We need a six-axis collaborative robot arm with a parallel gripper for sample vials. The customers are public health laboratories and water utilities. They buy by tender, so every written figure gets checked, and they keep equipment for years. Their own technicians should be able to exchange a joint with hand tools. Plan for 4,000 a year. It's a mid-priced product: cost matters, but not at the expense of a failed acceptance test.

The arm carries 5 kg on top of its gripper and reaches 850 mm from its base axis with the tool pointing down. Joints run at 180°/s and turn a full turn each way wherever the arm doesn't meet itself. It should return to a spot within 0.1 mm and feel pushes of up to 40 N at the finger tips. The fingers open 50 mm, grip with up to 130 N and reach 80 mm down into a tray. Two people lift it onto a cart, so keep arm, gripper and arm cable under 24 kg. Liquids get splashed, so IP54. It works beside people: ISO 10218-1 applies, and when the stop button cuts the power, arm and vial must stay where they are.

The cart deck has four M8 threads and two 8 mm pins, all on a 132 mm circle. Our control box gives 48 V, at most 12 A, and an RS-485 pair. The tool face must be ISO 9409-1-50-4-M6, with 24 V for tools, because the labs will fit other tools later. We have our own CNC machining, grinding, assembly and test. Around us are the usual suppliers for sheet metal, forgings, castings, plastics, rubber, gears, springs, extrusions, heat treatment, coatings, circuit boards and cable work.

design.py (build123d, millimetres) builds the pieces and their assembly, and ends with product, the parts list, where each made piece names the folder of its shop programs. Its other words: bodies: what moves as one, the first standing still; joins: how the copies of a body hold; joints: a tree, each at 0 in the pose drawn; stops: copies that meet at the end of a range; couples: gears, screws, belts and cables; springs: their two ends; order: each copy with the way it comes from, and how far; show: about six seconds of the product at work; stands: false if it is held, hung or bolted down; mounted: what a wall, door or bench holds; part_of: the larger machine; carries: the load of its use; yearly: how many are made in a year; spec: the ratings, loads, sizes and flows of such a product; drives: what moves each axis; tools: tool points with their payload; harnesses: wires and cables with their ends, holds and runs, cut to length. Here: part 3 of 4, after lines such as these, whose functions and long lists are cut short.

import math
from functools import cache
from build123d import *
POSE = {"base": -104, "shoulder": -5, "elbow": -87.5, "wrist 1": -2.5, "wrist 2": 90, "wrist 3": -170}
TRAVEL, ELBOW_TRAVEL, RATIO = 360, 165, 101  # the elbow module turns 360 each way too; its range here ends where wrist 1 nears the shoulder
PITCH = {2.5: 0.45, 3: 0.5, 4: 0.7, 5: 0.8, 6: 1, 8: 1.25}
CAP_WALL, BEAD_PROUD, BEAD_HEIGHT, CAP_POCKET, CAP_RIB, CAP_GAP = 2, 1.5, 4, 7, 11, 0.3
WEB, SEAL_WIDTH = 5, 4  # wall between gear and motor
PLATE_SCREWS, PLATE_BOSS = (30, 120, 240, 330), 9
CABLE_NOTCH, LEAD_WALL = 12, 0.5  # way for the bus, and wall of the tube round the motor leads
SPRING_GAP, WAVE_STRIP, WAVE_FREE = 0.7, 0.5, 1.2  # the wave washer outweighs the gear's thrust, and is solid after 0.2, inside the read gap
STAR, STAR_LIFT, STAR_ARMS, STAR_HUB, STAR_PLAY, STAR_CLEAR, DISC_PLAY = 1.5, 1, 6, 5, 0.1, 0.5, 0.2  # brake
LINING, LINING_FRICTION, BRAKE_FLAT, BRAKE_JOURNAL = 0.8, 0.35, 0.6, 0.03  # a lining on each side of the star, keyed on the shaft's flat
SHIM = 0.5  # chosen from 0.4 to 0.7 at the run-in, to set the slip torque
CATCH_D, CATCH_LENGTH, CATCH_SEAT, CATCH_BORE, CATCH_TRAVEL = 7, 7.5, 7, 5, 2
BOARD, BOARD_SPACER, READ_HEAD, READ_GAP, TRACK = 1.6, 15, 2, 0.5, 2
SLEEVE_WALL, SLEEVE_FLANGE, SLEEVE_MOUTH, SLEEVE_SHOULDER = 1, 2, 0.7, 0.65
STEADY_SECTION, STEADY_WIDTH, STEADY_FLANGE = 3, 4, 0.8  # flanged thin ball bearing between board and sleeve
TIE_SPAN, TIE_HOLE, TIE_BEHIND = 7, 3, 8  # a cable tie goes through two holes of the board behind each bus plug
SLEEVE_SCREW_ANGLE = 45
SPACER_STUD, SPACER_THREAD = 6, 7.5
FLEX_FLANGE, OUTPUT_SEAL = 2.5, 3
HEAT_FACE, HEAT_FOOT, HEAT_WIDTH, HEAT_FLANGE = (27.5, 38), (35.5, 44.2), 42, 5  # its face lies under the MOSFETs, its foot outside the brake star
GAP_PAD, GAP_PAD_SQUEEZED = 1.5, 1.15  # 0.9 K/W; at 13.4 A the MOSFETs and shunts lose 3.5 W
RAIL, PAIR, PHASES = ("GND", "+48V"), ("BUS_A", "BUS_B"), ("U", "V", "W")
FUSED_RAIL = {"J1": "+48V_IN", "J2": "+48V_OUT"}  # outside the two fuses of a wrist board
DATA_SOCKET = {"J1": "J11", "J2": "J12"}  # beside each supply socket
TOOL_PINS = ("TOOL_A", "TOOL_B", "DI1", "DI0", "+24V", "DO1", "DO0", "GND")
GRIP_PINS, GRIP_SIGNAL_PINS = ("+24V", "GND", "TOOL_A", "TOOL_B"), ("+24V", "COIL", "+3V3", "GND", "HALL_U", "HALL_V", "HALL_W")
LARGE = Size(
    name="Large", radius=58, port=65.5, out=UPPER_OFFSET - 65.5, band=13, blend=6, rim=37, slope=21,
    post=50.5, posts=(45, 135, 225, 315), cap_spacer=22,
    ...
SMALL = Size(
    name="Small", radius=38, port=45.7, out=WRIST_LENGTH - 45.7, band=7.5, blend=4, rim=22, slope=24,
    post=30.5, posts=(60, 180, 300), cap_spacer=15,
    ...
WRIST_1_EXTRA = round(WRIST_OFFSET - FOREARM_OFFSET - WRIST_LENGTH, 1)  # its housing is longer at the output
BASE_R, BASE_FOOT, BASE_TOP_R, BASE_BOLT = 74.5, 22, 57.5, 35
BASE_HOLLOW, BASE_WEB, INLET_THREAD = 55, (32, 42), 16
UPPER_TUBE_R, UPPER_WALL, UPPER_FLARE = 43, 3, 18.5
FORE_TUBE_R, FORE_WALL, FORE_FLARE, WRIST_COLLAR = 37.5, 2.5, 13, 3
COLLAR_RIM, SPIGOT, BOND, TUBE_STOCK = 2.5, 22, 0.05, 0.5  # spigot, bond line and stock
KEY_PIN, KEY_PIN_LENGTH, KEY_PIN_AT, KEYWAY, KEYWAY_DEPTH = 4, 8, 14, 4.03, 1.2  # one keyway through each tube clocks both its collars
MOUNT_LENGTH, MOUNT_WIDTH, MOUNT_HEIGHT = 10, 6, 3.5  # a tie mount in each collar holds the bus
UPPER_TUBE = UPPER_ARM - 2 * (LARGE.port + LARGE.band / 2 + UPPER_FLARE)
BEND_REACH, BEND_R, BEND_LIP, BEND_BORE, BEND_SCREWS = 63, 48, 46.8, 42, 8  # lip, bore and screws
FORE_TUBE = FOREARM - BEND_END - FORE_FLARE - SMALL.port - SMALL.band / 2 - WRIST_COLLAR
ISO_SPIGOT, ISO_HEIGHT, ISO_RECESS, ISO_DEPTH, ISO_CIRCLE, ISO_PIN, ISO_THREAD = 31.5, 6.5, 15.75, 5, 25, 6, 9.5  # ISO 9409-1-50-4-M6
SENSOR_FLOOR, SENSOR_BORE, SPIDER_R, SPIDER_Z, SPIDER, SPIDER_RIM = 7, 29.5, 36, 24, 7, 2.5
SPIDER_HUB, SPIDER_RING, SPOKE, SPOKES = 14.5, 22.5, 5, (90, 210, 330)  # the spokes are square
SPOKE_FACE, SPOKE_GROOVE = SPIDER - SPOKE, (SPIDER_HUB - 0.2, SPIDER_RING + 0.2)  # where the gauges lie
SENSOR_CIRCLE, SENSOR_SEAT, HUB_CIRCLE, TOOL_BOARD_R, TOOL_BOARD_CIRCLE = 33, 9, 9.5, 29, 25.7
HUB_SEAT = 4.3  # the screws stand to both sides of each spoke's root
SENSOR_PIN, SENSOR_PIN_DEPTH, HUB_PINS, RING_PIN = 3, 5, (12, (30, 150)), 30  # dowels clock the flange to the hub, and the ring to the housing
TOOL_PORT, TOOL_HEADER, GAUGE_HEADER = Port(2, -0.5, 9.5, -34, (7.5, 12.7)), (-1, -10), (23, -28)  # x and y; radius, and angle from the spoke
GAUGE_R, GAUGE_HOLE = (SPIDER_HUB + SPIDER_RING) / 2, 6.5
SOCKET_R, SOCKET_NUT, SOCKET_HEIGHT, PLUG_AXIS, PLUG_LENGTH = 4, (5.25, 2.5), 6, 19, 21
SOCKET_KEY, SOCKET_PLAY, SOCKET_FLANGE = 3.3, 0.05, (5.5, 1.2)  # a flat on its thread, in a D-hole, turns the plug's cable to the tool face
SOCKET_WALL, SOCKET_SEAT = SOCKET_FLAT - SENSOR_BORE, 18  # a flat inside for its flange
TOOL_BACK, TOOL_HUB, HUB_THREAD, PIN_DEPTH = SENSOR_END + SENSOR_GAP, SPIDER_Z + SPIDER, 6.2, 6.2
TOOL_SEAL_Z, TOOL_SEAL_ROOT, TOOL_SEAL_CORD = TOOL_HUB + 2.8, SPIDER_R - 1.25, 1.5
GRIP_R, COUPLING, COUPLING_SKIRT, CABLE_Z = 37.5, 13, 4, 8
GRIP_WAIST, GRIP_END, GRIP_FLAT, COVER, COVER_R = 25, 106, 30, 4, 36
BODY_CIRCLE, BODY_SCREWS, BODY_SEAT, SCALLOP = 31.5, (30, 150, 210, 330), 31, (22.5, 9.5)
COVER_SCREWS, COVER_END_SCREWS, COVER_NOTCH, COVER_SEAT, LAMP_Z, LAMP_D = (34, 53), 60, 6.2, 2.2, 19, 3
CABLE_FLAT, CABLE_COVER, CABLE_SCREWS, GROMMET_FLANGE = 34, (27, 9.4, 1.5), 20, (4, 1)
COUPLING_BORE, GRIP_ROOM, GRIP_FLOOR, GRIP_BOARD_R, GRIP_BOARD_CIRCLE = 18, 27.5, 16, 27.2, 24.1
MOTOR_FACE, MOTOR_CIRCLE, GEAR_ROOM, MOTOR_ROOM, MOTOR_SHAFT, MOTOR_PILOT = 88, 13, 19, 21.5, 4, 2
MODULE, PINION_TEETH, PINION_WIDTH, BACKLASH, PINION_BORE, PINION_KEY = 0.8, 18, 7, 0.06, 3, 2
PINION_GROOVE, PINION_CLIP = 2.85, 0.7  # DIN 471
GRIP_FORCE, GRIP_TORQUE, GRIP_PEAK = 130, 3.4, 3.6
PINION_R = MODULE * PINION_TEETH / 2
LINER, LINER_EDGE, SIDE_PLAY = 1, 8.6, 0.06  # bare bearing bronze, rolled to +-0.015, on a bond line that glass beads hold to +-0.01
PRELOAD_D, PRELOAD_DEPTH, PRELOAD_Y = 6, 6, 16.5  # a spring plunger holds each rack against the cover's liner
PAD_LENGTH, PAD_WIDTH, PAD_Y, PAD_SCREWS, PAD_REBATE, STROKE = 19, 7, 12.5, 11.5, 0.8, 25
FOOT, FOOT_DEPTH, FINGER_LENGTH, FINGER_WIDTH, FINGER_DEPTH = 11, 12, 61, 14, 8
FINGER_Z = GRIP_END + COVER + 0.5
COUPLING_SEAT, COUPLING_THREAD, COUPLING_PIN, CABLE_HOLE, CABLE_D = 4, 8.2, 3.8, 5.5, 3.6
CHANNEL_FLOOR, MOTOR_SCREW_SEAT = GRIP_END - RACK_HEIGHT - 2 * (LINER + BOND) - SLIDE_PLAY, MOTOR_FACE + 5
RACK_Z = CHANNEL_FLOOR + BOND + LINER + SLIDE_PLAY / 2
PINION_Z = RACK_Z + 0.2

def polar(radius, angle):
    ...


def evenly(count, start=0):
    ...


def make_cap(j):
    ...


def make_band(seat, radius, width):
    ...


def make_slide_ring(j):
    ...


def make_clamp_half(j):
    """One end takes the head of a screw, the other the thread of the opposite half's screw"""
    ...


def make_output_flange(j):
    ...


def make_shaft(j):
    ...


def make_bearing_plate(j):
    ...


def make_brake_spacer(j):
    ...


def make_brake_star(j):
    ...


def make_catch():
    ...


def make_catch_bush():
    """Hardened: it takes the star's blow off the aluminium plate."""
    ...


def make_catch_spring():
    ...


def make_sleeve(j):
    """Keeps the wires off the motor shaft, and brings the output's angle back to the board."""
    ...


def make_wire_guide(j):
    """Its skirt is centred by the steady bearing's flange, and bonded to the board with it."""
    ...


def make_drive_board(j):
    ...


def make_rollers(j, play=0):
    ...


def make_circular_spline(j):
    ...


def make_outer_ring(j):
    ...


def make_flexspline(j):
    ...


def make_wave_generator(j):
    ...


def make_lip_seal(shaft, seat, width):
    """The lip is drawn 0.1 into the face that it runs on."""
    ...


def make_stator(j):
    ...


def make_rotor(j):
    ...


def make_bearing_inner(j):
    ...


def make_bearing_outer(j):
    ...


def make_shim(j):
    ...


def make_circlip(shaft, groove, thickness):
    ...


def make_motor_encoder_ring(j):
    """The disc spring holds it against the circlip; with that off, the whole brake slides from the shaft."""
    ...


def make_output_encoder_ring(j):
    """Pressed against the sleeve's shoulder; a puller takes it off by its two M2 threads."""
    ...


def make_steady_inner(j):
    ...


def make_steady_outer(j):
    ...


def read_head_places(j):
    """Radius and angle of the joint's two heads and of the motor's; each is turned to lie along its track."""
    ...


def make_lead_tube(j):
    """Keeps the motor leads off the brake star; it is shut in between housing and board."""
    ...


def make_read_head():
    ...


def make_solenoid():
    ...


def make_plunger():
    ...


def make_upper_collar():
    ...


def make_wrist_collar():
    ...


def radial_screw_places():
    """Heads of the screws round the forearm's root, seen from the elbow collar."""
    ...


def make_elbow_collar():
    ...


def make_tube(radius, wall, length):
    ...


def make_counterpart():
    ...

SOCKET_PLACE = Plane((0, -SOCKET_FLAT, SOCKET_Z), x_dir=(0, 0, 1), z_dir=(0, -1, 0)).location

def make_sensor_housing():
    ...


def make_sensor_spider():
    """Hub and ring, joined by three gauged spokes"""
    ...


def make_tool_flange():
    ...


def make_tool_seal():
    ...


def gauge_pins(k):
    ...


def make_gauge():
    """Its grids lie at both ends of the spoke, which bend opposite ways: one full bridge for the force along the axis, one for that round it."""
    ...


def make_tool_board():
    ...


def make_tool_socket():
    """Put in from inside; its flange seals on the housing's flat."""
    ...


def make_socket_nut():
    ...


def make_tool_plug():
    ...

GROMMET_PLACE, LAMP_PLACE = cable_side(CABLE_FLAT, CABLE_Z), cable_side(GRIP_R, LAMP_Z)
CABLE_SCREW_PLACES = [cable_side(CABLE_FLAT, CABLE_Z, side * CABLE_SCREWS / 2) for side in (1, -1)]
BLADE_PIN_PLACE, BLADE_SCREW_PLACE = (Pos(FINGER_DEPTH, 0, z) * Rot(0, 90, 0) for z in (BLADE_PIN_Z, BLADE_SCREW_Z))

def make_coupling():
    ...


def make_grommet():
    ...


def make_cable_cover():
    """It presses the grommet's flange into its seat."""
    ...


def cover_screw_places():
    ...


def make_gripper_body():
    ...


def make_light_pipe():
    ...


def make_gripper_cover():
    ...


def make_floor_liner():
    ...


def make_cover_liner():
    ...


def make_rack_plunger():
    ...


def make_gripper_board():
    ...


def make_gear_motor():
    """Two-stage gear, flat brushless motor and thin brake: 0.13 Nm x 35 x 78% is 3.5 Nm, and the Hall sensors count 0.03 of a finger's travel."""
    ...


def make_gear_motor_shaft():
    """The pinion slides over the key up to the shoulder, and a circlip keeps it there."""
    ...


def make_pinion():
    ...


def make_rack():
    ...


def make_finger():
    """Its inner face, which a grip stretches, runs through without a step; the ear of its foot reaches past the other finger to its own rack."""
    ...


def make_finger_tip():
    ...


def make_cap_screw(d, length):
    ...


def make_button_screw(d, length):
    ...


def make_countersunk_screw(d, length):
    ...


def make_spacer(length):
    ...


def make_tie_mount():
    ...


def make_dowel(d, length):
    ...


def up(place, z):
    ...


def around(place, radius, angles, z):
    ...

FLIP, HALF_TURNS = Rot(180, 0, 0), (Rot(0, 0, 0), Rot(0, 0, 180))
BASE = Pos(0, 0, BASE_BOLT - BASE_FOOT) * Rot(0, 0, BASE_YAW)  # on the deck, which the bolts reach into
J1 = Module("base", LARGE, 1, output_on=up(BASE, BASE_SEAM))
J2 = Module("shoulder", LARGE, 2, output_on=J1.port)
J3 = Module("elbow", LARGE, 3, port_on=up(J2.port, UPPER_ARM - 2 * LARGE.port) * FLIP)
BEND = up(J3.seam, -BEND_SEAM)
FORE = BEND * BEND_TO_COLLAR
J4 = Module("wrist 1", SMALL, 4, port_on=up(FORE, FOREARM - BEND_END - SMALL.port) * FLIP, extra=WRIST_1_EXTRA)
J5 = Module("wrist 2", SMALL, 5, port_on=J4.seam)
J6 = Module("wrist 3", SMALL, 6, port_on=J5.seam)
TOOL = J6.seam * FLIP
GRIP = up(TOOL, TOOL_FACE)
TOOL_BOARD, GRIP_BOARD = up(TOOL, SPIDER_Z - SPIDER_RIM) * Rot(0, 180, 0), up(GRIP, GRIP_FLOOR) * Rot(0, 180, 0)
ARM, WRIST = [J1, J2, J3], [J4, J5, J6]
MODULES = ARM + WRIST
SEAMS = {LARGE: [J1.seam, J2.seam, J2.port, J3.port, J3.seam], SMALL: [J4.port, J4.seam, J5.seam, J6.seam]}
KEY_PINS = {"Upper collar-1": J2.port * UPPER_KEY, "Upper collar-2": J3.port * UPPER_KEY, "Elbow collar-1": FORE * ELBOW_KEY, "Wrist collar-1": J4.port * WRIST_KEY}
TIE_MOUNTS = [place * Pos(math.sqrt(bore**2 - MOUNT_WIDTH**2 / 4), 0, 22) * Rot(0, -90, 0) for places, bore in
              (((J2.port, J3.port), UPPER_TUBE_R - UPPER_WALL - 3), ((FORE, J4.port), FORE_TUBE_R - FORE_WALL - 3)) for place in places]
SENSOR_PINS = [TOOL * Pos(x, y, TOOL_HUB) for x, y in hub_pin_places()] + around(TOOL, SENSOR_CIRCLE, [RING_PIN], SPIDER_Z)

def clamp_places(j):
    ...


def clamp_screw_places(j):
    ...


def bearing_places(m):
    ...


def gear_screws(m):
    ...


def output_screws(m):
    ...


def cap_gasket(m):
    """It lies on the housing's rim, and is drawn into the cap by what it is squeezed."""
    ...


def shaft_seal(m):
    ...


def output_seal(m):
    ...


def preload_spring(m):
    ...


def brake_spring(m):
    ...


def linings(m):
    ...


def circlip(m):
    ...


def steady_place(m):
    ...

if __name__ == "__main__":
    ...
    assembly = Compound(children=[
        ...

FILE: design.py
        *[seam * make_band(LARGE.clamp, LARGE.radius, LARGE.band) for seam in SEAMS[LARGE]],  # Large band
        *[m.shell * make_cap(SMALL) for m in WRIST],  # Small cap
        *[cap_gasket(m) for m in WRIST],  # Small cap gasket
        *[up(m.case, SMALL.mouth) * make_slide_ring(SMALL) for m in WRIST],  # Small slide ring
        *[m.seam * make_output_flange(SMALL) for m in WRIST],  # Small output flange
        *[m.output * make_circular_spline(SMALL) for m in WRIST],  # Small circular spline
        *[m.case * make_outer_ring(SMALL) for m in WRIST],  # Small output bearing ring
        *[m.case * make_rollers(SMALL) for m in WRIST],  # Small crossed rollers
        *[m.case * make_flexspline(SMALL) for m in WRIST],  # Small flexspline
        *[m.case * make_wave_generator(SMALL) for m in WRIST],  # Small wave generator
        *[output_seal(m) for m in WRIST],  # Small output seal
        *[shaft_seal(m) for m in WRIST],  # Small shaft seal
        *[m.case * make_stator(SMALL) for m in WRIST],  # Small stator
        *[m.case * make_rotor(SMALL) for m in WRIST],  # Small rotor
        *[m.case * make_shaft(SMALL) for m in WRIST],  # Small motor shaft
        *[p * make_bearing_inner(SMALL) for m in WRIST for p in bearing_places(m)],  # Small bearing inner
        *[p * make_bearing_outer(SMALL) for m in WRIST for p in bearing_places(m)],  # Small bearing outer
        *[preload_spring(m) for m in WRIST],  # Small preload spring
        *[up(m.case, SMALL.plate_seat) * make_bearing_plate(SMALL) for m in WRIST],  # Small bearing plate
        *[up(m.case, SMALL.rear_bearing_top) * make_brake_spacer(SMALL) for m in WRIST],  # Small brake spacer
        *[lining for m in WRIST for lining in linings(m)],  # Small brake lining
        *[up(m.case, SMALL.plate_top + STAR_LIFT) * make_brake_star(SMALL) for m in WRIST],  # Small brake star
        *[brake_spring(m) for m in WRIST],  # Small brake spring
        *[up(m.case, SMALL.shim) * make_shim(SMALL) for m in WRIST],  # Small brake shim
        *[circlip(m) for m in WRIST],  # Small circlip
        *[m.case * make_motor_encoder_ring(SMALL) for m in WRIST],  # Small motor encoder ring
        *[m.output * make_output_encoder_ring(SMALL) for m in WRIST],  # Small output encoder ring
        *[up(m.seam, SMALL.land) * make_sleeve(SMALL) for m in WRIST],  # Small cable sleeve
        *[steady_place(m) * make_steady_inner(SMALL) for m in WRIST],  # Small steady inner
        *[steady_place(m) * make_steady_outer(SMALL) for m in WRIST],  # Small steady outer
        *[up(m.case, SMALL.board) * make_drive_board(SMALL) for m in WRIST],  # Small drive board
        *[up(m.case, SMALL.board + BOARD) * make_wire_guide(SMALL) for m in WRIST],  # Small wire guide
        *[screw for m in WRIST for screw in gear_screws(m)],  # Small gear screw
        *[screw for m in WRIST for screw in output_screws(m)],  # Small output screw
        *[p * make_clamp_half(SMALL) for p in clamp_places(SMALL)],  # Small clamp half
        *[p * make_cap_screw(SMALL.clamp_screw, SMALL.clamp_screw_length) for p in clamp_screw_places(SMALL)],  # Small clamp screw
        *[seam * make_band(SMALL.clamp, SMALL.radius, SMALL.band) for seam in SEAMS[SMALL]],  # Small band
        *[p * make_cap_screw(3, 14) for m in MODULES for p in around(m.case, m.size.plate_circle, PLATE_SCREWS, m.size.plate_top)],  # Plate screw
        *[p * FLIP * make_button_screw(2.5, 8) for m in MODULES
          for p in around(m.seam, m.size.sleeve_circle, evenly(2, SLEEVE_SCREW_ANGLE), m.size.land - SLEEVE_FLANGE)],  # Sleeve screw
        *[m.case * Pos(0, -m.size.catch, m.size.plate_top - CATCH_SEAT) * make_catch() for m in MODULES],  # Brake catch
        *[m.case * Pos(0, -m.size.catch, m.size.plate_top - CATCH_SEAT) * make_catch_bush() for m in MODULES],  # Catch bush
        *[m.case * Pos(0, -m.size.catch, m.size.plate_top - CATCH_SEAT) * make_catch_spring() for m in MODULES],  # Catch spring
        *[m.case * Pos(0, -m.size.catch, m.size.board + BOARD) * make_solenoid() for m in MODULES],  # Brake solenoid
        *[m.case * Pos(0, -m.size.catch, m.size.board + BOARD) * make_plunger() for m in MODULES],  # Solenoid plunger
        *[m.case * Rot(0, 0, a) * Pos(r, 0, m.size.board) * make_read_head() for m in MODULES for r, a in read_head_places(m.size)],  # Encoder read head
        *[m.case * Pos(0, LARGE.leads, LARGE.plate_seat) * make_lead_tube(LARGE) for m in ARM],  # Large lead tube
        *[m.case * Pos(0, SMALL.leads, SMALL.plate_seat) * make_lead_tube(SMALL) for m in WRIST],  # Small lead tube
        *[p * make_spacer(BOARD_SPACER) for m in MODULES for p in around(m.case, m.size.post, m.size.posts, m.size.plate_top)],  # Board spacer
        *[p * make_spacer(LARGE.cap_spacer) for m in ARM for p in around(m.case, LARGE.post, LARGE.posts, LARGE.board + BOARD)],  # Large cap spacer
        *[p * make_spacer(SMALL.cap_spacer + WRIST_1_EXTRA) for p in around(J4.case, SMALL.post, SMALL.posts, SMALL.board + BOARD)],  # Long cap spacer
        *[p * make_spacer(SMALL.cap_spacer) for m in (J5, J6) for p in around(m.case, SMALL.post, SMALL.posts, SMALL.board + BOARD)],  # Small cap spacer
        *[p * make_button_screw(3, 8) for m in MODULES for p in around(m.shell, m.size.post, m.size.posts, m.size.cap_seat + CAP_WALL)],  # Cap screw
        *[seam * make_upper_collar() for seam in (J2.port, J3.port)],  # Upper collar
        up(J2.port, LARGE.band / 2 + UPPER_FLARE) * Rot(0, 0, 180) * make_tube(UPPER_TUBE_R, UPPER_WALL, UPPER_TUBE),  # Upper tube-1
        BEND * make_counterpart(),  # Elbow counterpart-1

        FORE * make_elbow_collar(),  # Elbow collar-1
        *[FORE * p * make_countersunk_screw(4, 12) for p in radial_screw_places()],  # Forearm screw
        up(FORE, -LARGE.band / 2) * make_band(BEND_LIP, BEND_R, LARGE.band),  # Forearm band-1
        up(FORE, FORE_FLARE) * Rot(0, 0, 180) * make_tube(FORE_TUBE_R, FORE_WALL, FORE_TUBE),  # Forearm tube-1
        J4.port * make_wrist_collar(),  # Wrist collar-1
        *[p * make_dowel(KEY_PIN, KEY_PIN_LENGTH) for p in KEY_PINS.values()],  # Key pin
        *[p * make_tie_mount() for p in TIE_MOUNTS],  # Tie mount
        TOOL * make_sensor_housing(),  # Sensor housing-1
        up(TOOL, SPIDER_Z) * make_sensor_spider(),  # Sensor spider-1
        *[TOOL * Rot(0, 0, a) * Pos(GAUGE_R, 0, SPIDER_Z + SPOKE_FACE) * make_gauge() for a in SPOKES],  # Strain gauge
        TOOL * make_tool_flange(),  # Tool flange-1
        *[up(p, -SENSOR_PIN_DEPTH) * make_dowel(SENSOR_PIN, 2 * SENSOR_PIN_DEPTH) for p in SENSOR_PINS],  # Sensor dowel
        up(TOOL, TOOL_SEAL_Z) * make_tool_seal(),  # Tool seal-1
        *[p * FLIP * make_cap_screw(4, 8) for p in around(TOOL, HUB_CIRCLE, evenly(6), SPIDER_Z + HUB_SEAT)],  # Hub screw
        *[p * FLIP * make_cap_screw(2.5, 20) for p in around(TOOL, SENSOR_CIRCLE, evenly(6), SENSOR_SEAT)],  # Sensor screw
        TOOL_BOARD * make_tool_board(),  # Tool board-1
        *[p * make_button_screw(2.5, 6) for p in around(TOOL_BOARD, TOOL_BOARD_CIRCLE, SPOKES, BOARD) + around(GRIP_BOARD, GRIP_BOARD_CIRCLE, evenly(2), BOARD)],  # Board screw
        TOOL * SOCKET_PLACE * make_tool_socket(),  # Tool socket-1
        TOOL * SOCKET_PLACE * make_socket_nut(),  # Socket nut-1
        TOOL * SOCKET_PLACE * make_tool_plug(),  # Tool plug-1
        GRIP * Pos(0, -ISO_CIRCLE, -PIN_DEPTH) * make_dowel(ISO_PIN, 10),  # Dowel-1
        GRIP * make_coupling(),  # Gripper coupling-1
        *[p * make_cap_screw(6, 12) for p in around(GRIP, ISO_CIRCLE, evenly(4, 45), COUPLING_SEAT)],  # Coupling screw
        GRIP * GROMMET_PLACE * make_grommet(),  # Grommet-1
        GRIP * GROMMET_PLACE * make_cable_cover(),  # Cable cover-1
        *[up(GRIP * p, CABLE_COVER[2]) * make_button_screw(2.5, 6) for p in CABLE_SCREW_PLACES],  # Cable cover screw
        GRIP * make_gripper_body(),  # Gripper body-1
        GRIP * LAMP_PLACE * make_light_pipe(),  # Light pipe-1
        *[p * make_cap_screw(4, 25) for p in around(GRIP, BODY_CIRCLE, BODY_SCREWS, BODY_SEAT)],  # Body screw
        GRIP_BOARD * make_gripper_board(),  # Gripper board-1
        up(GRIP, MOTOR_FACE) * make_gear_motor(),  # Gripper motor-1
        up(GRIP, MOTOR_FACE) * make_gear_motor_shaft(),  # Gripper motor shaft-1
        *[p * make_cap_screw(3, 10) for p in around(GRIP, MOTOR_CIRCLE, evenly(2), MOTOR_SCREW_SEAT)],  # Motor screw
        up(GRIP, PINION_Z) * make_pinion(),  # Pinion-1
        up(GRIP, PINION_Z + PINION_WIDTH + 0.05) * make_circlip(PINION_BORE, PINION_GROOVE, PINION_CLIP),  # Pinion circlip-1
        up(GRIP, MOTOR_FACE + MOTOR_PILOT) * make_lip_seal(MOTOR_SHAFT, PINION_R + 1.3, SEAL_WIDTH),  # Pinion seal-1
        *[GRIP * turn * Pos(0, PRELOAD_Y, CHANNEL_FLOOR) * make_rack_plunger() for turn in HALF_TURNS],  # Rack plunger
        *[up(GRIP, CHANNEL_FLOOR + BOND) * turn * make_floor_liner() for turn in HALF_TURNS],  # Floor liner
        *[up(GRIP, GRIP_END - BOND - LINER) * turn * make_cover_liner() for turn in HALF_TURNS],  # Cover liner
        *[up(GRIP, RACK_Z) * turn * make_rack() for turn in HALF_TURNS],  # Rack
        up(GRIP, GRIP_END) * make_gripper_cover(),  # Gripper cover-1
        *[GRIP * Pos(x, y, GRIP_END + COVER_SEAT) * make_button_screw(3, 8) for x, y in cover_screw_places()],  # Cover screw
        *[up(GRIP, FINGER_Z) * turn * make_finger() for turn in HALF_TURNS],  # Finger
        *[GRIP * turn * Pos(side * PAD_SCREWS / 2, PAD_Y, FINGER_Z + FOOT) * make_cap_screw(4, 16) for turn in HALF_TURNS for side in (1, -1)],  # Finger screw
        *[up(GRIP, FINGER_Z) * turn * BLADE_SCREW_PLACE * make_cap_screw(2.5, 6) for turn in HALF_TURNS],  # Tip screw
        *[up(GRIP, FINGER_Z + FOOT + FINGER_LENGTH) * turn * make_finger_tip() for turn in HALF_TURNS],  # Finger tip
    ])


# ================================================================ product
def spot(place, x=0, y=0, z=0):
    return [round(v, 4) for v in (place * Pos(x, y, z)).position]


def way(place, x=0, y=0, z=1):
    return [round(v, 7) for v in (place * Pos(x, y, z)).position - place.position]


def copies(piece, count, batch=1):
    return [f"{piece}-{(batch - 1) * count + k + 1}" for k in range(count)]


def many(m, piece, count):
    """A module's copies of a piece that comes in two sizes."""
    return copies(f"{m.size.name} {piece}", count, (m.number - 1) % 3 + 1)


def one(m, piece):
    return many(m, piece, 1)[0]


def housing_of(m):
    return (copies("Large housing", 3) + ["Long wrist housing-1"] + copies("Small housing", 2))[m.number - 1]


def on_posts(m, piece):
    before = sum(len(other.size.posts) for other in MODULES[:m.number - 1])
    return copies(piece, before + len(m.size.posts))[before:]


def cap_spacers(m):
    return many(m, "cap spacer", 4) if m in ARM else copies("Long cap spacer", 3) if m.extra else copies("Small cap spacer", 3, m.number - 4)


def put(names, place, travel, x=0, y=0, z=1):
    return {"put": [names] if isinstance(names, str) else names, "from": way(place, x, y, z), "travel": travel}


GREY, BLUE, BRIGHT, BLACK = "#6b6a68 paint", "#a3c4d6 plastic", "aluminium", "#17171a anodised"
ALUMINIUM = "aluminium 6061-T6"
SOLENOID = "push solenoid actuator 13 x 15, 12 V 24 ohm, 2.2 N at 2 mm in a 0.1 s pulse, 2.5 N seated at 1 W, solder pins"
GEAR_MOTOR = ("brushless planetary gear motor, 24 V, 110 rpm idle, 1.55 Nm/A, 3.5 Nm rated: gear 36 x 36, 35:1, 78%; "
              "flat motor 42 x 21, 0.13 Nm, with Hall sensors; spring-applied brake 26 x 14, 0.06 Nm")
GEAR_PARTS = ("circular spline", "output bearing ring", "crossed rollers", "flexspline", "wave generator")
made = {
    "Base": (ALUMINIUM, BRIGHT), "Outlet plug": ("rubber EPDM", "black rubber"), "Long wrist housing": ("aluminium A356", GREY),
    "Brake catch": ("alloy steel 42CrMo4", "steel"), "Catch bush": ("alloy steel 42CrMo4", "steel"), "Catch spring": ("spring steel", "steel"),
    "Upper collar": (ALUMINIUM, BRIGHT), "Upper tube": (ALUMINIUM, BRIGHT), "Elbow counterpart": ("aluminium A356", GREY),
    "Elbow collar": (ALUMINIUM, BRIGHT), "Forearm band": ("rubber NBR", "black rubber"), "Forearm tube": (ALUMINIUM, BRIGHT), "Wrist collar": (ALUMINIUM, BRIGHT),
    "Sensor housing": (ALUMINIUM, BRIGHT), "Sensor spider": ("aluminium 7075-T6", BRIGHT), "Tool flange": (ALUMINIUM, BRIGHT), "Tool board": ("FR4", "green plastic"),
    "Gripper coupling": (ALUMINIUM, BLACK), "Gripper body": (ALUMINIUM, BLACK), "Gripper cover": (ALUMINIUM, BLACK), "Gripper board": ("FR4", "green plastic"),
    "Cable cover": ("aluminium 5052-H32", BLACK), "Pinion": ("stainless steel 420", "stainless steel"), "Rack": ("stainless steel 420", "stainless steel"),
    "Floor liner": ("phosphor bronze", "bronze"), "Cover liner": ("phosphor bronze", "bronze"), "Heat bridge": ("aluminium 6063-T6", BRIGHT),
    "Finger": ("aluminium 7075-T6", BRIGHT), "Finger tip": ("silicone", "#5b8fd0 plastic")}
bought = {
    "Base bolt": {"bought": f"ISO4762 M8x{BASE_BOLT}", "finish": "stainless steel", "hosted": True},
    "Inlet": {"bought": "M17 panel plug, 12 poles and earthed shell, 63 V, 5 A a pole, with leads", "material": "brass", "finish": "nickel", "grams": 28,
              "threads": [{"male": True, "d": INLET_THREAD, "pitch": 1.5, "from": [0, 0, 0], "to": [0, 0, BASE_WEB[1] - BASE_WEB[0]]}]},
    "Brake solenoid": {"bought": SOLENOID, "material": "steel", "finish": "zinc steel", "grams": 12},
    "Solenoid plunger": {"bought": SOLENOID, "material": "steel", "finish": "steel", "grams": 2},
    "Encoder read head": {"bought": "magnetic encoder read head, 19 bit, SPI, 3.3 V", "material": "plastic", "finish": "black plastic", "grams": 0.2},
    "Strain gauge": {"bought": "foil strain gauge, two full bridges of 1000 ohm, with leads", "material": "plastic", "finish": "#c98a2b plastic", "grams": 0.05},
    "Tool socket": {"bought": "M8 rear-mounting panel socket with a flat, 8 poles, 30 V 1.5 A, with leads", "material": "brass", "finish": "nickel", "grams": 4,
                    "threads": [{"male": True, "d": 2 * SOCKET_R, "pitch": 0.5, "from": [0, 0, SOCKET_HEIGHT], "to": [0, 0, -2]}]},
    "Socket nut": {"bought": "slotted round nut M8 x 0.5", "material": "brass", "finish": "nickel", "grams": 0.7,
                   "threads": [{"male": False, "d": 2 * SOCKET_R, "pitch": 0.5, "from": [0, 0, 0], "to": [0, 0, SOCKET_NUT[1]]}]},
    "Gap pad": {"bought": f"soft insulating thermal pad {HEAT_WIDTH} x {HEAT_FACE[1] - HEAT_FACE[0]} x {GAP_PAD}, conductivity 3, self-adhesive",
                "material": "silicone", "finish": "grey rubber", "grams": 2},
    "Tool plug": {"bought": "M8 angled plug, 8 poles, push-in", "material": "plastic", "finish": "black plastic", "grams": 7},
    "Light pipe": {"bought": f"press-in light pipe {LAMP_D} x {GRIP_R - MOTOR_ROOM:g}", "material": "plastic", "finish": "#3f6fe0 plastic", "grams": 0.1},
    "Grommet": {"bought": "cable grommet 3.6 x 5.5", "material": "rubber", "finish": "black rubber", "grams": 0.2},
    "Tie mount": {"bought": f"bonded cable tie mount {MOUNT_LENGTH} x {MOUNT_WIDTH}", "material": "plastic", "finish": "white plastic", "grams": 0.2},
    "Gripper motor": {"bought": GEAR_MOTOR, "material": "steel", "finish": "steel", "grams": 350,
                      "threads": [{"male": False, "d": 3, "pitch": 0.5, "from": [x, 0, 0], "to": [x, 0, -6]} for x in (MOTOR_CIRCLE, -MOTOR_CIRCLE)]},
    "Gripper motor shaft": {"bought": GEAR_MOTOR, "material": "steel", "finish": "steel", "grams": 9},
    "Pinion circlip": {"bought": f"circlip DIN 471 for a {2 * PINION_BORE} shaft", "material": "spring steel", "finish": "stainless steel", "grams": 0.1, "flexible": True},
    "Pinion seal": {"bought": f"NBR lip seal {2 * MOTOR_SHAFT} x {2 * (PINION_R + 1.3):g} x {SEAL_WIDTH}", "material": "rubber NBR", "finish": "black rubber", "grams": 1},
    "Rack plunger": {"bought": f"press-in ball spring plunger {PRELOAD_D} x 7, 20 N as fitted", "material": "steel", "finish": "stainless steel", "grams": 1},
    **{name: {"bought": standard} for name, standard in {
        "Plate screw": "ISO4762 M3x14", "Sleeve screw": "ISO7380 M2.5x8", "Cap screw": "ISO7380 M3x8", "Forearm screw": "ISO10642 M4x12",
        "Tool seal": "ORING 69.5x1.5", "Hub screw": "ISO4762 M4x8", "Sensor screw": "ISO4762 M2.5x20", "Board screw": "ISO7380 M2.5x6", "Dowel": "ISO2338 6x10",
        "Coupling screw": "ISO4762 M6x12", "Body screw": "ISO4762 M4x25", "Motor screw": "ISO4762 M3x10", "Cover screw": "ISO7380 M3x8",
        "Cable cover screw": "ISO7380 M2.5x6", "Tip screw": "ISO4762 M2.5x6", "Heat bridge screw": "ISO4762 M3x10",
        "Finger screw": "ISO4762 M4x16", "Key pin": f"ISO2338 {KEY_PIN}x{KEY_PIN_LENGTH}", "Sensor dowel": f"ISO2338 {SENSOR_PIN}x{2 * SENSOR_PIN_DEPTH}"}.items()}}
for name in ("Cap screw", "Body screw", "Cover screw", "Cable cover screw"):
    bought[name]["finish"] = "stainless steel"
bought["Finger screw"]["finish"] = "zinc steel"  # 12.9 at 4 Nm: the foot lifts at 27 Nm, twice a full grip
for name, length in {"Board spacer": BOARD_SPACER, "Large cap spacer": LARGE.cap_spacer, "Small cap spacer": SMALL.cap_spacer,
                     "Long cap spacer": SMALL.cap_spacer + WRIST_1_EXTRA}.items():
    bought[name] = {"bought": f"hexagon spacer M3 x {length:g}, male and female", "material": "steel", "finish": "zinc steel", "grams": round(0.17 * length, 1),
                    "threads": [{"male": True, "d": 3, "pitch": 0.5, "from": [0, 0, 0], "to": [0, 0, -SPACER_STUD]},
                                {"male": False, "d": 3, "pitch": 0.5, "from": [0, 0, length], "to": [0, 0, length - SPACER_THREAD]}]}
GRAMS = {"circular spline": (490, 125), "output bearing ring": (510, 170), "crossed rollers": (55, 16), "flexspline": (90, 38), "wave generator": (165, 30),
         "stator": (500, 115), "rotor": (205, 29), "motor encoder ring": (14, 8), "output encoder ring": (7, 5), "shaft seal": (2, 1), "output seal": (3, 2),
         "preload spring": (0.7, 0.5), "brake spring": (1.2, 0.2), "circlip": (2, 1), "lead tube": (0.3, 0.2), "brake lining": (1.4, 0.5), "brake shim": (1.2, 0.5),
         "steady inner": (1.5, 1.1), "steady outer": (3, 2.3)}  # large, small
for column, j in enumerate((LARGE, SMALL)):
    made |= {f"{j.name} {piece}": look for piece, look in {
        "housing": ("aluminium A356", GREY), "cap": ("PC-ABS", BLUE), "cap gasket": ("foam", "black rubber"), "band": ("rubber NBR", "black rubber"),
        "slide ring": ("PTFE", "#d8d8d4 plastic"), "clamp half": ("aluminium 7075-T6", BRIGHT), "output flange": ("aluminium 7075-T6", BRIGHT),
        "motor shaft": ("alloy steel 42CrMo4", "steel"), "bearing plate": (ALUMINIUM, BRIGHT), "brake spacer": (ALUMINIUM, BRIGHT),
        "brake star": ("stainless spring steel 301", "stainless steel"), "cable sleeve": (ALUMINIUM, BRIGHT), "drive board": ("FR4", "green plastic"),
        "wire guide": ("PA6", "white plastic")}.items()}
    gear = f"hollow strain wave reducer with crossed roller bearing, size {j.gear_size}, {RATIO}:1, {j.gear_rating}, hub bore JS6"
    motor = f"frameless servo motor {2 * j.motor:g} x {j.motor_length}, 48 V, {j.motor_rating}, potted windings"
    steady = f"flanged thin ball bearing {j.steady_name}-ZZ, {2 * j.steady:g} x {2 * (j.steady + STEADY_SECTION):g} x {STEADY_WIDTH}"
    units = {**{piece: (gear, "steel", "steel") for piece in GEAR_PARTS}, "stator": (motor, "steel", "copper"), "rotor": (motor, "steel", "blackened steel"),
             "motor encoder ring": (f"magnetic encoder ring {2 * j.motor_track:g} on a hub", "aluminium", "blackened steel"),
             "output encoder ring": (f"absolute magnetic encoder ring {2 * j.output_track:g} on a steel carrier, bore H6", "steel", "blackened steel"),
             "shaft seal": (f"NBR lip seal {2 * j.seal_land:g} x {2 * j.seal:g} x {SEAL_WIDTH}", "rubber NBR", "black rubber"),
             "output seal": (f"NBR lip seal {2 * j.spline_outer:g} x {2 * (j.spline_outer + OUTPUT_SEAL):g} x {OUTPUT_SEAL}", "rubber NBR", "black rubber"),
             "lead tube": (f"nylon tube {j.lead_hole} x {LEAD_WALL}, cut to length", "plastic", "white plastic"),
             "steady inner": (steady, "steel", "steel"), "steady outer": (steady, "steel", "steel"),
             "brake lining": (f"steel-backed friction washer {2 * j.lining:g} x {2 * j.journal:g} x {LINING} with a flat, dry friction {LINING_FRICTION}", "steel", "#5a4632 plastic"),
             "brake shim": (f"shim washer {2 * j.journal:g} x {2 * j.lining:g} x {SHIM}", "steel", "steel"),
             "preload spring": (f"wave washer for a {2 * j.bearing_outer:g} bore, {j.waves} waves, {WAVE_FREE} high when free, {j.preload} N as fitted", "spring steel", "blackened steel"),
             "brake spring": (f"disc spring {2 * j.lining:g} x {2 * (j.journal + DISC_PLAY):g} x {j.disc}, {j.disc_free} high when free", "spring steel", "blackened steel"),
             "circlip": (f"circlip DIN 471 for a {2 * j.journal:g} shaft", "spring steel", "blackened steel")}
    for piece, (unit, material, finish) in units.items():
        bought[f"{j.name} {piece}"] = {"bought": unit, "material": material, "finish": finish, "grams": GRAMS[piece][column]}
        if material == "spring steel":
            bought[f"{j.name} {piece}"]["flexible"] = True
    bought[f"{j.name} circular spline"]["threads"] = [
        {"male": False, "d": j.gear_screw, "pitch": PITCH[j.gear_screw], "from": [*at, j.spline], "to": [*at, j.spline + j.spline_width]}
        for at in (polar(j.output_circle, a) for a in evenly(j.output_screws, 180 / j.teeth))]
    bearing = f"ball bearing {j.bearing}-2RZ, {2 * j.journal:g} x {2 * j.bearing_outer:g} x {j.bearing_width}, sealed, greased for life"  # the front one shuts the gear's grease in
    bought |= {f"{j.name} bearing {piece}": {"bought": bearing, "material": "steel", "finish": "steel"} for piece in ("inner", "outer")}
    bought |= {f"{j.name} {piece}": {"bought": standard} for piece, standard in {
        "gear screw": f"ISO4762 M{j.gear_screw}x{j.gear_screw_length}",
        "output screw": f"ISO4762 M{j.gear_screw}x{j.output_screw_length}", "clamp screw": f"ISO4762 M{j.clamp_screw}x{j.clamp_screw_length}"}.items()}

LINKS = ["foot", "shoulder link", "upper arm", "forearm", "wrist 1 link", "wrist 2 link", "tool"]
bodies = {link: [] for link in LINKS}
joins, joints, couples, stops, springs, drives, order = [], [], [], [], [], [], []


def add_module(m):
    """Bodies, joins, joints and drive of one joint."""
    j, n = m.size, m.number
    before, after = LINKS[n - 1:n + 1]
    case, output = (after, before) if m.carried else (before, after)
    rotor, star, catch, brake = (f"{m.name} {word}" for word in ("rotor", "star", "catch", "brake"))
    housing, shaft, inner, outer = housing_of(m), one(m, "motor shaft"), many(m, "bearing inner", 2), many(m, "bearing outer", 2)
    heads, solenoid, plunger = copies("Encoder read head", 3, n), f"Brake solenoid-{n}", f"Solenoid plunger-{n}"
    bodies[case] += [housing, outer[1], solenoid, f"Catch spring-{n}", f"Catch bush-{n}", one(m, "lead tube"), *heads, *many(m, "gear screw", j.gear_screws), *copies("Plate screw", 4, n),
                     *on_posts(m, "Board spacer"), *cap_spacers(m), *on_posts(m, "Cap screw"),
                     *[one(m, p) for p in ("cap", "cap gasket", "slide ring", "output bearing ring", "crossed rollers", "flexspline", "output seal",
                                           "shaft seal", "stator", "preload spring", "bearing plate", "drive board", "steady outer", "wire guide")]]
    bodies[output] += [outer[0], *many(m, "output screw", j.output_screws), *copies("Sleeve screw", 2, n),
                       *[one(m, p) for p in ("output flange", "circular spline", "cable sleeve", "output encoder ring", "steady inner")]]
    bodies[rotor] = [shaft, *inner, *many(m, "brake lining", 2),
                     *[one(m, p) for p in ("rotor", "wave generator", "brake spacer", "brake spring", "brake shim", "circlip", "motor encoder ring")]]
    bodies[star] = [one(m, "brake star")]
    bodies[catch] = [f"Brake catch-{n}", plunger]  # two loose pieces that the spring keeps together
    joins.extend([
        [one(m, "stator"), housing, "glue"], [one(m, "shaft seal"), housing, "press"], [one(m, "slide ring"), housing, "press"],
        [one(m, "output seal"), one(m, "output bearing ring"), "press"], [one(m, "cap gasket"), one(m, "cap"), "glue"],
        [one(m, "rotor"), shaft, "glue"], [one(m, "wave generator"), shaft, "press"], [inner[0], shaft, "press"], [inner[1], shaft, "press"],
        [one(m, "circlip"), shaft, "snap"], [f"Catch bush-{n}", one(m, "bearing plate"), "press"], [outer[0], one(m, "output flange"), "press"],
        [one(m, "output encoder ring"), one(m, "cable sleeve"), "press"], [one(m, "steady outer"), one(m, "drive board"), "glue"],
        [one(m, "wire guide"), one(m, "drive board"), "glue"], *[[part, one(m, "drive board"), "solder"] for part in (solenoid, *heads)]])
    if m in ARM:
        bodies[case] += [f"Heat bridge-{n}", f"Gap pad-{n}", *copies("Heat bridge screw", 2, n)]
        joins.append([f"Gap pad-{n}", f"Heat bridge-{n}", "glue"])
    middle, travel = (-180, ELBOW_TRAVEL) if m is J3 else (0, TRAVEL)
    axis, seat = {"at": spot(m.shell), "axis": way(m.case)}, j.plate_top - CATCH_SEAT
    joints.extend([
        {"name": m.name, "type": "hinge", "on": before, "moves": after, **axis, "range": [middle + side * travel - POSE[m.name] for side in (-1, 1)]},
        {"name": rotor, "type": "hinge", "on": case, "moves": rotor, **axis},
        {"name": f"{m.name} brake slip", "type": "hinge", "on": rotor, "moves": star, **axis, "holds_by": [many(m, "brake lining", 2)[1], one(m, "brake star")]},
        {"name": brake, "type": "slide", "on": case, "moves": catch, "at": spot(m.case, 0, -j.catch, j.plate_top), "axis": way(m.case),
         "range": [0, CATCH_TRAVEL], "holds_by": [solenoid, plunger]}])  # held only under power; without it the spring lifts the catch
    couples.append({"follows": rotor, "drive": m.name, "ratio": -RATIO if m.carried else RATIO, "between": [one(m, "wave generator"), one(m, "circular spline")], "unit": True})
    stops.extend([{"joint": brake, "at": 0, "between": [f"Brake catch-{n}", one(m, "bearing plate")]}, {"joint": brake, "at": CATCH_TRAVEL, "between": [plunger, solenoid]}])
    springs.append({"copy": f"Catch spring-{n}", "from": [case, spot(m.case, 0, -j.catch, seat)], "to": [catch, spot(m.case, 0, -j.catch, seat + CATCH_BORE)]})
    drives.append({"joint": m.name, "by": [one(m, "stator"), one(m, "rotor")], "rated": j.rated, "peak": j.peak, "speed": 180, "brake": True})


def module_steps(m):
    """A joint is built and run in on its own."""
    j, n, at = m.size, m.number, m.case
    front, rear = ([a, b] for a, b in zip(many(m, "bearing inner", 2), many(m, "bearing outer", 2)))
    under, over = many(m, "brake lining", 2)
    cooling = [put(pieces, at, 80) for pieces in (f"Heat bridge-{n}", copies("Heat bridge screw", 2, n), f"Gap pad-{n}") if m in ARM]
    return [
        {"group": f"{m.name} shaft", "steps": [{"put": [one(m, "motor shaft")]}, put(one(m, "rotor"), at, 90, z=-1), put(rear, at, 30)]},
        {"group": f"{m.name} gear", "steps": [{"put": [one(m, p) for p in GEAR_PARTS]}, put(one(m, "output seal"), at, 20, z=-1)]},
        {"group": f"{m.name} flange", "steps": [{"put": [one(m, "output flange")]}, put(front, at, 20)]},
        {"group": f"{m.name} board", "steps": [{"put": [one(m, "drive board")]}, put(copies("Encoder read head", 3, n), at, 10, z=-1),
                                               put([f"Brake solenoid-{n}", f"Solenoid plunger-{n}"], at, 30), put([one(m, "steady inner"), one(m, "steady outer")], at, 10),
                                               put(one(m, "wire guide"), at, 20)]},
        {"group": f"{m.name} plate", "steps": [{"put": [one(m, "bearing plate")]}, put(f"Catch bush-{n}", at, 15)]},
        {"group": f"{m.name} joint", "steps": [
            {"put": [housing_of(m)]}, put(one(m, "shaft seal"), at, 60, z=-1), put(one(m, "stator"), at, 110), put(f"@{m.name} shaft", at, 150),
            put(one(m, "preload spring"), at, 80), put(f"@{m.name} plate", at, 80), put(copies("Plate screw", 4, n), at, 80), put(one(m, "lead tube"), at, 80),
            put(f"@{m.name} gear", at, 60, z=-1), put(many(m, "gear screw", j.gear_screws), at, 60, z=-1),
            put(f"@{m.name} flange", at, 30, z=-1), put(many(m, "output screw", j.output_screws), at, 30, z=-1), put(one(m, "slide ring"), at, 20, z=-1),
            put(one(m, "cable sleeve"), at, 120, z=-1), put(copies("Sleeve screw", 2, n), at, 15, z=-1),
            *[put(piece, at, 80) for piece in (f"Catch spring-{n}", f"Brake catch-{n}", one(m, "brake spacer"), under, one(m, "brake star"), over)],
            *[put(one(m, p), at, 80) for p in ("brake spring", "brake shim", "motor encoder ring", "circlip", "output encoder ring")],
            *cooling, put(on_posts(m, "Board spacer"), at, 80), put(f"@{m.name} board", at, 80), put(cap_spacers(m), at, 70)]}]


def add_seam(j, number, link, gapped, toothed):
    """Two V-clamp halves draw the flanges together; the band is stretched over them."""
    halves, screws, band = copies(f"{j.name} clamp half", 2, number), copies(f"{j.name} clamp screw", 2, number), f"{j.name} band-{number}"
    seam = SEAMS[j][number - 1]
    bodies[link] += [*halves, *screws, band]
    joins.extend([[half, flange, "clamp"] for half in halves for flange in (gapped, toothed)])
    order.extend([put(piece, seam, j.radius, y=side, z=0) for pair in (halves, screws) for piece, side in zip(pair, (1, -1))])
    order.append({"put": [band], "in_place": "opened"})  # a closed ring, parked on the housing and slid over the seam


for m in MODULES:
    add_module(m)
    order += module_steps(m)

bodies["foot"] += ["Base-1", "Outlet plug-1", "Inlet-1", *copies("Base bolt", 4)]
bodies["upper arm"] += ["Upper tube-1", *copies("Upper collar", 2), *copies("Key pin", 2), *copies("Tie mount", 2)]
bodies["forearm"] += ["Elbow counterpart-1", "Elbow collar-1", "Forearm band-1", "Forearm tube-1", "Wrist collar-1", *copies("Forearm screw", BEND_SCREWS),
                      *copies("Key pin", 2, 2), *copies("Tie mount", 2, 2)]
bodies["tool"] += [name for piece, count in {
    "Sensor housing": 1, "Sensor spider": 1, "Strain gauge": 3, "Tool flange": 1, "Tool seal": 1, "Hub screw": 6, "Sensor screw": 6, "Tool board": 1, "Board screw": 5,
    "Tool socket": 1, "Socket nut": 1, "Tool plug": 1, "Dowel": 1, "Gripper coupling": 1, "Coupling screw": 4, "Grommet": 1, "Gripper body": 1, "Body screw": 4, "Gripper board": 1,
    "Light pipe": 1, "Gripper motor": 1, "Motor screw": 2, "Gripper cover": 1, "Cover screw": 6, "Sensor dowel": 3, "Pinion seal": 1, "Rack plunger": 2,
    "Floor liner": 2, "Cover liner": 2, "Cable cover": 1, "Cable cover screw": 2}.items() for name in copies(piece, count)]
bodies |= {f"finger {k}": [f"Rack-{k}", f"Finger-{k}", f"Finger tip-{k}", f"Tip screw-{k}", *copies("Finger screw", 2, k)] for k in (1, 2)}
bodies["pinion"] = ["Pinion-1", "Pinion circlip-1", "Gripper motor shaft-1"]
joins += [["Outlet plug-1", "Base-1", "press"], ["Upper collar-1", "Upper tube-1", "glue"], ["Upper collar-2", "Upper tube-1", "glue"],
          ["Elbow collar-1", "Forearm tube-1", "glue"], ["Wrist collar-1", "Forearm tube-1", "glue"],
          ["Tool plug-1", "Tool socket-1", "press"],  # the bought plug latches in its socket
          ["Dowel-1", "Tool flange-1", "press"], ["Light pipe-1", "Gripper body-1", "press"],
          ["Grommet-1", "Gripper coupling-1", "press"], ["Pinion circlip-1", "Gripper motor shaft-1", "snap"], ["Pinion seal-1", "Gripper body-1", "press"],
          *[[f"{piece}-{k}", collar, how] for k, collar in enumerate(KEY_PINS, 1) for piece, how in (("Key pin", "press"), ("Tie mount", "glue"))],
          *[[pin, seat, "press"] for pin, seat in zip(copies("Sensor dowel", 3), ("Tool flange-1", "Tool flange-1", "Sensor housing-1"))],
          *[[f"{piece}-{k}", f"Gripper {seat}-1", how] for k in (1, 2)
            for piece, seat, how in (("Rack plunger", "body", "press"), ("Floor liner", "body", "glue"), ("Cover liner", "cover", "glue"))],
          *[[gauge, "Sensor spider-1", "glue"] for gauge in copies("Strain gauge", 3)], *[[f"Finger tip-{k}", f"Finger-{k}", "press"] for k in (1, 2)]]
PINION_TURN = math.degrees(STROKE / PINION_R)
joints.append({"name": "gripper", "type": "hinge", "on": "tool", "moves": "pinion", "at": spot(GRIP, z=PINION_Z), "axis": way(GRIP, z=-1), "range": [0, PINION_TURN]})
drives.append({"joint": "gripper", "by": ["Gripper motor-1", "Gripper motor shaft-1"], "rated": GRIP_TORQUE, "peak": GRIP_PEAK, "speed": 600, "brake": True})
for k, side in ((1, 1), (2, -1)):
    finger = f"finger {k}"
    joints.append({"name": finger, "type": "slide", "on": "tool", "moves": finger, "at": spot(GRIP, 0, side * PAD_Y, PINION_Z), "axis": way(GRIP, side, 0, 0), "range": [0, STROKE]})
    couples.append({"follows": finger, "drive": "gripper", "ratio": STROKE / PINION_TURN, "between": [f"Rack-{k}", "Pinion-1"]})
    stops += [{"joint": finger, "at": 0, "between": [f"Finger tip-{k}", f"Finger tip-{3 - k}"]}, {"joint": finger, "at": STROKE, "between": [f"Rack-{k}", "Gripper body-1"]}]

order += [
    *[{"group": f"collar {k}", "steps": [{"put": [collar]}, put(f"Key pin-{k}", place, 15, z=-1), put(f"Tie mount-{k}", TIE_MOUNTS[k - 1], 35, 1, 0, 0)]}
      for k, (collar, place) in enumerate(KEY_PINS.items(), 1)],
    {"group": "upper tube", "steps": [{"put": ["Upper tube-1"]}, put("@collar 1", J2.port, 30, z=-1), put("@collar 2", J3.port, 30, z=-1)]},
    {"group": "forearm tube", "steps": [
        {"put": ["Forearm tube-1"]}, put("@collar 3", FORE, 30, z=-1), put("@collar 4", FORE, 30), put("Elbow counterpart-1", FORE, 30, z=-1),
        *[put(screw, FORE * place, 15) for screw, place in zip(copies("Forearm screw", BEND_SCREWS), radial_screw_places())],
        {"put": ["Forearm band-1"], "in_place": "opened"}]},  # a closed ring, stretched on from the wrist end
    {"group": "sensor", "steps": [
        {"put": ["Tool flange-1"]}, put("Tool seal-1", TOOL, 10, z=-1), put(copies("Sensor dowel", 2), TOOL, 15, z=-1),
        put("Sensor spider-1", TOOL, 15, z=-1), put(copies("Hub screw", 6), TOOL, 20, z=-1),
        put(copies("Strain gauge", 3), TOOL, 10, z=-1), put("Tool board-1", TOOL, 10, z=-1), put(copies("Board screw", 3), TOOL, 15, z=-1)]},
    {"group": "tool flange", "steps": [
        {"put": ["Sensor housing-1"]}, put("Sensor dowel-3", TOOL, 25), {"put": ["Tool socket-1"], "path": [way(TOOL, 0, 20, 0), way(TOOL, z=30)]},
        put("Socket nut-1", TOOL * SOCKET_PLACE, 15), put("@sensor", TOOL, 30), put(copies("Sensor screw", 6), TOOL, 35, z=-1)]},
    {"group": "gripper cover", "steps": [{"put": ["Gripper cover-1"]}, put(copies("Cover liner", 2), GRIP, 10, z=-1)]},
    {"group": "gripper", "steps": [
        {"put": ["Gripper body-1"]}, put(["Gripper motor-1", "Gripper motor shaft-1"], GRIP, 100, z=-1), put(copies("Motor screw", 2), GRIP, 25),
        *[put(pieces, GRIP, 25) for pieces in ("Pinion seal-1", "Pinion-1", "Pinion circlip-1", copies("Rack plunger", 2), copies("Floor liner", 2), copies("Rack", 2),
                                               "@gripper cover", copies("Cover screw", 6))],
        *[put(f"Finger-{k}", GRIP, 120) for k in (1, 2)], put(copies("Finger screw", 4), GRIP, 120), *[put(f"Finger tip-{k}", GRIP, 45) for k in (1, 2)],
        put("Tip screw-1", GRIP, 10, 1, 0, 0), put("Tip screw-2", GRIP, 10, -1, 0, 0),
        put("Gripper board-1", GRIP, 20, z=-1), put(copies("Board screw", 5)[3:], GRIP, 20, z=-1), put("Light pipe-1", GRIP * LAMP_PLACE, 15)]},
    {"put": ["Base-1"]}, put("Inlet-1", BASE, 50, z=-1), put("Outlet plug-1", BASE, 15, y=-1, z=0), put(copies("Base bolt", 4), BASE, 110)]
for j, number, link, group, side, gapped, toothed in (
        (LARGE, 1, "foot", "base joint", 1, "Base-1", one(J1, "output flange")),
        (LARGE, 2, "shoulder link", "shoulder joint", 1, housing_of(J1), one(J2, "output flange")),
        (LARGE, 3, "upper arm", "upper tube", 1, housing_of(J2), "Upper collar-1"),
        (LARGE, 4, "upper arm", "elbow joint", -1, housing_of(J3), "Upper collar-2"),
        (LARGE, 5, "forearm", "forearm tube", -1, "Elbow counterpart-1", one(J3, "output flange")),
        (SMALL, 1, "forearm", "wrist 1 joint", -1, housing_of(J4), "Wrist collar-1"),
        (SMALL, 2, "wrist 1 link", "wrist 2 joint", -1, housing_of(J5), one(J4, "output flange")),
        (SMALL, 3, "wrist 2 link", "wrist 3 joint", -1, housing_of(J6), one(J5, "output flange")),
        (SMALL, 4, "tool", "tool flange", -1, "Sensor housing-1", one(J6, "output flange"))):
    order.append(put(f"@{group}", SEAMS[j][number - 1], 20, z=side))
    add_seam(j, number, link, gapped, toothed)
for m in MODULES:
    order += [{"group": f"{m.name} cap", "steps": [{"put": [one(m, "cap")]}, put(one(m, "cap gasket"), m.shell, 60, z=-1)]},
              put(f"@{m.name} cap", m.shell, 60), put(on_posts(m, "Cap screw"), m.shell, 20)]
order += [put("Dowel-1", GRIP, 15), put("Gripper coupling-1", GRIP, 15), put(copies("Coupling screw", 4), GRIP, 30), put("Grommet-1", GRIP * GROMMET_PLACE, 10),
          put("Cable cover-1", GRIP * GROMMET_PLACE, 10), put(copies("Cable cover screw", 2), GRIP * GROMMET_PLACE, 10), put("@gripper", GRIP, 20),
          *[{"put": [screw], "path": [way(GRIP, z=26), way(GRIP, *polar(20, a), 0)]} for screw, a in zip(copies("Body screw", 4), BODY_SCREWS)],  # a ball-end driver reaches them at 10 degrees
          put("Tool plug-1", TOOL * SOCKET_PLACE, 15)]


# ================================================================ wiring
# +48V: from the control box, which holds it to 12 A, takes the braking energy in its resistor, and cuts it by its stop button; 4.2 A in ordinary use.
#   It runs from board to board through every hollow shaft, on thin wires side by side, each in a 6 A contact of its own: four AWG24 a pole
#   (3 A each) as far as the slow 6 A fuse at wrist 1's inlet, and two AWG26 a pole (1.8 A each) behind the 5 A fuse at each wrist's outlet.
#   Sleeve and guide alone can take a whole turn: 3130 and 3850 degrees a metre, where AWG24 bears 3438 and AWG26 3952.
#   Wrists and tool take 4.9 A at rated torque and speed, and 9 A for a second. RS-485 runs beside the rail as a twisted pair with its own plugs.
#   Each drive board feeds its motor (bridge Q1-Q6, socket J3): large ones take 13.4 A at rated and 15.5 A at peak torque, small ones 1.6 A and 3.2 A.
# +12V: for gate drivers and brake solenoid, and +3V3 from it. Its converter stops under 40 V, and a motor at full speed makes 38 V, so the catches
#   rise when the rail is cut. Either processor drops the catch and shuts the bridge, as both do over 54 V; the parts on the rail bear 75 V or more.
# +24V, 1.5 A: from the tool board, which also sets it to 12 V or off, through the tool socket to the gripper board, whose bridge U2 feeds the gripper
#   motor (2.2 A at a full grip, for 0.6 A from the socket). The gauges and the gripper's Hall sensors hang on the +3V3 of their boards.
def socket(board, ref, **more):
    return {"board": board, "ref": ref, **more}

def leads(piece, place, x=0, y=0, z=0, out=1):
    return {"on": piece, "by": "lead", "at": spot(place, x, y, z), "out": way(place, z=out), "row": way(place, 1, 0, 0)}


def harness(name, after, start, end, between, nets, wires, amps, pins=None):
    """pins: those of each wire at both ends, if they don't count up from 1."""
    run = ["from", *between, "to"]
    tied = [k for k, stop in enumerate(run) if str(stop).startswith("collar")]
    runs = [run[:tied[0] + 1], {"via": run[tied[0]:tied[1] + 1], "cover": "braid"}, run[tied[1]:]] if tied else [run]
    holds = {hold: tie(hold, nets is PAIR) for hold in TIES if hold in run}
    pins = pins or [(k + 1, k + 1) for k in range(len(nets))]
    return {"name": name, "after": after, "ends": {"from": start, "to": end}, "holds": holds, "runs": [{"via": run, "cover": "twisted"}] if nets is PAIR else runs,
            "wires": [[net, f"from.{first}", f"to.{second}", *wire] for (first, second), net, *wire in zip(pins, nets, wires, amps)]}


def later(hold):
    return {"after": PLUGGED_LATER[hold]} if hold in PLUGGED_LATER else {}


def tie(hold, pair):
    piece, place, rail_at, pair_at = TIES[hold]
    return {"tie": piece, "at": spot(place, 0, *(pair_at if pair else rail_at)), "along": way(place, 1, 0, 0), **later(hold)}


class BusEnd:
    """The supply plug and the data plug at a port, each with its way to the port's tie and the points at which it is led on."""

    def __init__(self, hold, place, port, points, fused=False):
        board, ref = TIES[hold][0], hold.split()[-1]
        fitting = {"keyed": "each lead reaches its own socket only", **later(hold)}
        self.supply = socket(board, ref, out=way(place * port.mouth, 1, 0, 0), **fitting), [TIED, hold], [spot(place, *at) for at in points]
        self.data = socket(board, DATA_SOCKET[ref], **fitting), [PAIR_LEAD, hold], [spot(place * Pos(PAIR_ASIDE, 0, PAIR_ASIDE), *at) for at in points]
        self.ways, self.plus = port.ways, FUSED_RAIL[ref] if fused else RAIL[1]


class Inlet:
    """Its leads come out in two groups."""

    supply, data = ((leads("Inlet-1", BASE, 0, y, BASE_WEB[1]), [], []) for y in (1, -3))
    ways, plus = LARGE.ports["J2"].ways, RAIL[1]


def by_shaft(m):
    """A joint's sockets at the shaft, and the way from them: through their tie, in an arch over the guide, and out through the sleeve."""
    j, port = m.size, m.size.ports["J2"]
    reach, top = port.tie.position.X, j.board + (22 if j is LARGE else 17)
    arch = [(0.75 * reach, 7, top - 4), (0.25 * reach, 4, top), (0, 0, j.board), (0, 0, 8 - j.out)]
    return BusEnd(f"{m.name} J2", m.case, port, arch, bool(j.fuses))


def by_port(m):
    """A joint's sockets at the port, and the way from them: through their tie, over the board's edge and out through the notch."""
    j, side = m.size, math.copysign(1, m.size.ports["J1"].tie.position.Y)
    edge = [(j.notch - 3.5, 6 * side, j.board + 7), (j.notch - 2, 0, j.board + 2), (j.notch - 1, 0, j.board - 6)]
    return BusEnd(f"{m.name} J1", m.case, j.ports["J1"], edge, bool(j.fuses))


def bus(name, after, start, end, length, between, amps):
    """One hop of the rail, and of the pair."""
    def run(one_end, other_end):
        (first, first_tie, out), (last, last_tie, back) = one_end, other_end
        return first, last, [*first_tie, length, *out, *between, *back[::-1], *last_tie[::-1]]

    ways = min(start.ways, end.ways)
    plus = start.plus if start.plus == end.plus else f"{start.plus}>{end.plus}"
    pins = [[pole * row + (row - ways) // 2 + k + 1 for row in (start.ways, end.ways)] for pole in (0, 1) for k in range(ways)]  # the middle ones of a wider plug
    wires = [f"AWG{RAIL_GAUGE[ways]} {colour} PTFE torsion" for colour in ("black", "red") for _ in range(ways)]
    return [harness(f"{name} rail", after, *run(start.supply, end.supply), [RAIL[0]] * ways + [plus] * ways, wires, [amps / ways] * 2 * ways, pins),
            harness(f"{name} pair", after, *run(start.data, end.data), PAIR, [f"AWG26 {colour} PTFE torsion" for colour in ("white", "blue")], (0.05, 0.05))]


TIED, PAIR_LEAD, PAIR_ASIDE, RAIL_GAUGE = TIE_BEHIND + 0.4, 24, 2.7, {4: 24, 2: 26}
STACKED, ABREAST = ((0, 2), (0, 4.8)), ((-0.9, 2.4), (2.1, 1.2))  # rail and pair under one tie: sideways, and up
TIES = {**{f"{m.name} {ref}": (one(m, "drive board"), up(m.case * port.tie, m.size.board + BOARD), *STACKED) for m in MODULES for ref, port in m.size.ports.items()},
        "tool J1": ("Tool board-1", up(TOOL_BOARD * TOOL_PORT.tie, BOARD), *STACKED),
        **{f"collar {k}": (f"Tie mount-{k}", up(place, MOUNT_HEIGHT), *ABREAST) for k, place in enumerate(TIE_MOUNTS, 1)}}
PLUGGED_LATER = {"shoulder J1": "Large band-3", "elbow J1": "Large band-4", "elbow J2": "Large band-5", "wrist 1 J1": "Small band-1",  # the tubes come with their wires
                 "tool J1": "Sensor screw-1"}
TOOL_END = BusEnd("tool J1", TOOL_BOARD, TOOL_PORT, [(19, 5, 6), (13, 11, 10), (3, 6, 13)])
GRIP_CORES = list(zip(GRIP_PINS, ("grey", "red", "white", "brown"), (1.5, 1.5, 0.05, 0.05)))
harnesses = [*bus("Base", "Large band-1", Inlet, by_shaft(J1), 220, [], 12),
             *bus("Shoulder", "Large band-2", by_port(J1), by_shaft(J2), 238, [], 12),
             *bus("Upper arm", "@collar 2", by_port(J2), by_port(J3), 70, ["collar 1", 252, "collar 2", 70], 12),
             *bus("Forearm", "Forearm band-1", by_shaft(J3), by_port(J4), 320, [spot(BEND, 10, 0, 10), "collar 3", 230, "collar 4", 80], 4.9),
             *bus("Wrist 1", "Small band-2", by_shaft(J4), by_port(J5), 190, [], 3.6),
             *bus("Wrist 2", "Small band-3", by_shaft(J5), by_port(J6), 190, [], 2.3),
             *bus("Tool", "Small band-4", by_shaft(J6), TOOL_END, 185, [], 0.9)]
for m in MODULES:
    j = m.size
    plug = Vector(polar(*j.socket))
    points = [spot(m.case, 0, j.leads, j.board), spot(m.case, plug.X / 2, (plug.Y + j.leads) / 2, j.board + (25 if j is LARGE else 17))]
    wires = [f"AWG{16 if j is LARGE else 24} {colour} PTFE" for colour in ("brown", "black", "grey")]
    harnesses.append(harness(f"{m.name.capitalize()} motor", f"@{m.name} board", leads(one(m, "stator"), m.case, 0, min(j.leads, j.motor - 1.8), j.stator + j.motor_length),
                             socket(one(m, "drive board"), "J3", fitted_in_place=True), [80 if j is LARGE else 68, *points], PHASES, wires, [j.amps] * 3))
for k, angle in enumerate(SPOKES):
    harnesses.append(harness(f"Gauge {k + 1}", "Tool board-1", leads(f"Strain gauge-{-k % 3 + 1}", TOOL_BOARD * Rot(0, 0, angle), GAUGE_R, 0, 0.3 - SPIDER_RIM - SPOKE_FACE),
                             socket("Tool board-1", f"J{3 + k}", keyed="each lead reaches its own socket only", fitted_in_place=True),
                             [31, spot(TOOL_BOARD, *polar(GAUGE_R + 1.5, angle + GAUGE_HEADER[1] / 2), 13)], gauge_pins(k),
                             [f"AWG32 {colour} PTFE" for colour in ("red", "green", "white", "yellow", "blue", "black")], [0.01] * 6))
harnesses.append(harness("Tool socket", "Sensor screw-1", leads("Tool socket-1", TOOL * SOCKET_PLACE * Rot(0, 0, 90), z=-SOCKET_WALL - SOCKET_FLANGE[1], out=-1),
                         socket("Tool board-1", "J2", fitted_in_place=True), [28, spot(TOOL_BOARD, 0, -22, 11), spot(TOOL_BOARD, -1, -15, 16)], TOOL_PINS,
                         [f"AWG26 {colour} PTFE" for colour in ("white", "brown", "green", "yellow", "grey", "pink", "blue", "red")], (0.05, 0.05, 0.01, 0.01, 1.5, 0.6, 0.6, 1.5)))
